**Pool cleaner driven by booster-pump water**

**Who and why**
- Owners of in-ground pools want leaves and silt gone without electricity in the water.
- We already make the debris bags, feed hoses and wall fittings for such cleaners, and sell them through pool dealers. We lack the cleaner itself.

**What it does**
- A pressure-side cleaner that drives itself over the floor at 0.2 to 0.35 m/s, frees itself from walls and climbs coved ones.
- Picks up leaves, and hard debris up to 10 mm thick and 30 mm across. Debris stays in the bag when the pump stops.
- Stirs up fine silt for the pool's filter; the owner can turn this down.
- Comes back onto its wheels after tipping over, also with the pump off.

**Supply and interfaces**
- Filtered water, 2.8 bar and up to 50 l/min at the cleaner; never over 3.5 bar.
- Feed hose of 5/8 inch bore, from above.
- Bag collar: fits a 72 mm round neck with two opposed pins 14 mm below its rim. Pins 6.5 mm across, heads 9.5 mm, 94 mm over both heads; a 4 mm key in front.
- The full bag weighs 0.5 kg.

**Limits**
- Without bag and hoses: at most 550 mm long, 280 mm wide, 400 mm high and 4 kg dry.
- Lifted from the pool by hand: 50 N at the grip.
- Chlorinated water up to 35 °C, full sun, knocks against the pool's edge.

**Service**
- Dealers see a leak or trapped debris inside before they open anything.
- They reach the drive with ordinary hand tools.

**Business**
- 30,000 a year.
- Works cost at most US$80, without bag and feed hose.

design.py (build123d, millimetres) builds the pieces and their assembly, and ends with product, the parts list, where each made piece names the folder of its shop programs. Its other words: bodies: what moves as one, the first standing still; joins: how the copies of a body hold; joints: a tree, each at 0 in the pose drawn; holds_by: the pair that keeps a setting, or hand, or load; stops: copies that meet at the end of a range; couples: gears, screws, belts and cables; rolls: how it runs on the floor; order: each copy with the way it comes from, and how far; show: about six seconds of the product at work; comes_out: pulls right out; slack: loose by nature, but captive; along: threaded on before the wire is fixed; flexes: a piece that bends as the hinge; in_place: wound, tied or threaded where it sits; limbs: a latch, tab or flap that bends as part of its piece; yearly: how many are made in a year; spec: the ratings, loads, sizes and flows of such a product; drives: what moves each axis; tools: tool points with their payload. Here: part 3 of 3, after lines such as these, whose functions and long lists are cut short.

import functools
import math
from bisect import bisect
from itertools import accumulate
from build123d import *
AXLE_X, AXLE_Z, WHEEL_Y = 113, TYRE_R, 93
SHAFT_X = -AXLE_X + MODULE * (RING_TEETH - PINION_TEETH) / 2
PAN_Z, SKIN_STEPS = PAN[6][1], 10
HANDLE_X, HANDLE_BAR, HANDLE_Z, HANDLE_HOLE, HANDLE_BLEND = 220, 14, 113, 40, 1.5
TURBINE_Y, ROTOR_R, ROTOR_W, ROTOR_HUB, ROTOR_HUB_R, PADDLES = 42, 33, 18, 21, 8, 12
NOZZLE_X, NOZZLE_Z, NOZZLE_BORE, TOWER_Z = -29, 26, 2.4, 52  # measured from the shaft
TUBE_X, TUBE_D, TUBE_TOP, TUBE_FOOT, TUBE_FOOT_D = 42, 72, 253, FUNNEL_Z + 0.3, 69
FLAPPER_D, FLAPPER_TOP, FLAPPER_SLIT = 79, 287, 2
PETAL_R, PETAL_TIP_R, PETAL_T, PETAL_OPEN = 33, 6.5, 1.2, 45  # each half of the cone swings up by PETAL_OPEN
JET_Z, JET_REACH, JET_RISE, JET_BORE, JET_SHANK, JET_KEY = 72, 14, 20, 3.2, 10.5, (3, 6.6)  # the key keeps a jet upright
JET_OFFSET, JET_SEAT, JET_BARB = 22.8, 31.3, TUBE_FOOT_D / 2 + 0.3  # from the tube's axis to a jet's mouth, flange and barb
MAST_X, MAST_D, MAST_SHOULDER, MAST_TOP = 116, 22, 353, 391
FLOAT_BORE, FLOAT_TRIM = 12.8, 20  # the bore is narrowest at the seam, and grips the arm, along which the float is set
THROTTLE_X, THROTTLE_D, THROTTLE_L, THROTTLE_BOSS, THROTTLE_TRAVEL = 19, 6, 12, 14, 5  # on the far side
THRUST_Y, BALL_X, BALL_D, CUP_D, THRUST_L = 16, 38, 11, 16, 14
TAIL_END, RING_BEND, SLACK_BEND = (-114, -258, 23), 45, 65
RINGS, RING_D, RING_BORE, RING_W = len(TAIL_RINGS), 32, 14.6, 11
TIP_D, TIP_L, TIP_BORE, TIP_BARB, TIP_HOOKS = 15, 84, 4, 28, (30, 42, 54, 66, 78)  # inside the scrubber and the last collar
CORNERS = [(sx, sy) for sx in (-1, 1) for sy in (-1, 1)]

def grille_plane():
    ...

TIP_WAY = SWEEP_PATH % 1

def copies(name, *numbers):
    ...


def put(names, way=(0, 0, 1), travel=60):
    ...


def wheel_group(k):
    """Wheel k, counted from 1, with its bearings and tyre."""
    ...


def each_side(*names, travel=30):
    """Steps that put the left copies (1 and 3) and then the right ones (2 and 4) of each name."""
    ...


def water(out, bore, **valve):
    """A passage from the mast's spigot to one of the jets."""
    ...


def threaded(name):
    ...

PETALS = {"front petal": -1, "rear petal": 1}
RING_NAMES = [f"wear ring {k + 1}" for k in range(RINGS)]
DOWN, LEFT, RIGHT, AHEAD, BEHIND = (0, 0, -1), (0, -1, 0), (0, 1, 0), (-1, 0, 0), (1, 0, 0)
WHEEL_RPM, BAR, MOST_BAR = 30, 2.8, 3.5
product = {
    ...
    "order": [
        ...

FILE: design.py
        *[{"group": f"shaft bearing {k}", "steps": [{"put": [f"Shaft bearing-{k}"]}, put(f"@sleeve {k}", way, 20)]} for k, way in ((1, RIGHT), (2, LEFT))],
        {"group": "shaft", "steps": [
            {"put": ["Turbine shaft-1"]}, put("Turbine rotor-1", RIGHT, 80), put("Rotor pin-1", BEHIND, 45), put("Long spacer-1", LEFT, 140), put("Short spacer-1", RIGHT, 70),
            put("@shaft bearing 1", LEFT, 40), put("@shaft bearing 2", RIGHT, 40)]},
        put("@shaft"),
        put(copies("Machine screw", 1, 2, 3, 4), travel=20),
        put("Shaft shield-1", travel=30),
        put("Turbine cover-1", travel=30),
        put(copies("Small screw", 1, 2, 3, 4, 5), travel=20),
        put("Turbine elbow-1", travel=30),
        put(copies("Stub axle", 1, 2, 3, 4), travel=40),
        put(copies("Axle plate", 1, 2, 3, 4), travel=30),
        put(copies("Axle screw", *range(1, 9)), travel=35),
        *[step for k in range(1, 5) for step in (wheel_group(k), put(f"@wheel {k}", (0, CORNERS[k - 1][1], 0), 40))],
        *each_side("Hub washer", "Hub screw"),
        {"group": "manifold", "steps": [
            {"put": ["Manifold-1"]}, put("Mast seal-1", travel=10), put("Thrust seal-1", BEHIND, 15), put("Thrust jet-1", BEHIND, 15), put("Thrust retainer-1", BEHIND, 25),
            put(copies("Small screw", 6, 7), BEHIND, 20)]},
        put("@manifold", DOWN, 120),
        {"group": "mast", "steps": [{"put": ["Feed mast-1"]}, put("Throttle screw-1", RIGHT, 20)]},
        put("@mast", travel=40),
        put(copies("Mast screw", 1, 2), travel=25),
        put(copies("Lock nut", 2, 3), DOWN, 40),
        threaded("Turbine hose-1"),
        {"put": copies("Hose clamp", 1, 2), "in_place": "opened"},
        put("Rear jet hose-1", AHEAD, 16),
        put("Vacuum tube-1", travel=340),
        put("Shell screw-6", DOWN, 50),
        put("Machine screw-5", RIGHT, 20),
        put("Lug washer-1", LEFT, 15),
        put("Lock nut-1", LEFT, 15),
        {"put": ["Vacuum jet-1"], "path": [[20, 0, 0], [0, 0, -50]]},
        {"put": ["Vacuum jet-2"], "path": [[-20, 0, 0], [0, 0, -50]]},
        threaded("Front jet hose-1"),
        {"put": copies("Hose clamp", 3, 4, 5, 6), "in_place": "opened"},
        # The water's way is now whole. The covers go over it, and come off for service without opening it.
        put("Top shell-1", travel=310),
        put("Grille-1", grille_plane().y_dir, 45),
        put("Cowl-1", travel=300),
        put(copies("Cowl screw", *range(1, 7)), DOWN, 110),
        put("Bayonet pin-1", LEFT, 12),
        put("Bayonet pin-2", RIGHT, 12),
        {"group": "pan", "steps": [{"put": ["Bottom shell-1"]}, put("Rear weight-1", travel=65), put(copies("Weight screw", 1, 2), travel=70)]},
        put("@pan", DOWN, 90),
        put(copies("Shell screw", 1, 2, 3, 4, 5), DOWN, 90),
        *each_side("Wheel cap"),
        {"group": "tail", "steps": [
            {"put": ["Sweep hose-1"]},
            *[{"put": [name], "along": "Sweep hose-1"} for k in range(1, RINGS + 1) for name in (f"Hose collar-{2 * k - 1}", f"Wear ring-{k}", f"Hose collar-{2 * k}")],
            put("Tail nozzle-1", TIP_WAY, 35), put("Scrubber-1", TIP_WAY, 70)]},
        put("@tail", BEHIND, 20),
        {"put": ["Hose clamp-7"], "in_place": "opened"},
        put("Float-1", BEHIND),
        put("Flapper-1", travel=15),
    ],
    "show": [
        {"move": {"thrust jet.tilt": 12, "throttle": 720, "float": FLOAT_TRIM / 2, **{name: PETAL_OPEN for name in PETALS}}, "seconds": 0.8},
        {"move": {"turbine": 2600, "sweep": 55, **{name: 240 for name in RING_NAMES}}, "seconds": 1.3, "steady": True},
        {"move": {"turbine": 5200, "sweep": 10, **{name: 0 for name in RING_NAMES}}, "seconds": 1.3, "steady": True},
        {"move": {"turbine": 7800, "sweep": 65, **{name: 280 for name in RING_NAMES}}, "seconds": 1.3, "steady": True},
        {"move": {"turbine": 10400, "sweep": 0, **{name: 0 for name in RING_NAMES}}, "seconds": 1.3, "steady": True},
    ],
    "spec": {
        "grams": 3300,
        "flows": [
            water((SHAFT_X + NOZZLE_X, TURBINE_Y, AXLE_Z + NOZZLE_Z + 2), NOZZLE_BORE - 0.2),
            *[water((TUBE_X + s * JET_OFFSET, 0, JET_Z + JET_RISE - 2), JET_BORE - 0.2) for s in (-1, 1)],
            water((MAST_X + BALL_X + THRUST_L - 2, THRUST_Y, JET_Z), 3),
            water(Vector(TAIL_END) + TIP_WAY * (TIP_L - 2), TIP_BORE - 0.5, open={"throttle": 0}, shut={"throttle": 360 * THROTTLE_TRAVEL}),
            # The debris passes between the jets and out through the open flapper
            {"of": "water", "bar": 0, "in": [TUBE_X, 0, PAN_Z + 1], "out": [TUBE_X, 0, FLAPPER_TOP - 10], "open": {name: PETAL_OPEN for name in PETALS}, "bore": 34},
        ],
        "loads": [
            {"in": "Feed mast-1", "bar": MOST_BAR},
            {"in": "Manifold-1", "bar": MOST_BAR},
            {"on": "Cowl-1", "newtons": 50, "way": [0, 0, 1], "at": [HANDLE_X - HANDLE_BAR / 2, 0, HANDLE_Z - 3]},  # lifted out of the pool by its handle
            {"joint": "turbine", "newton_metres": 0.12},
        ],
    },
}
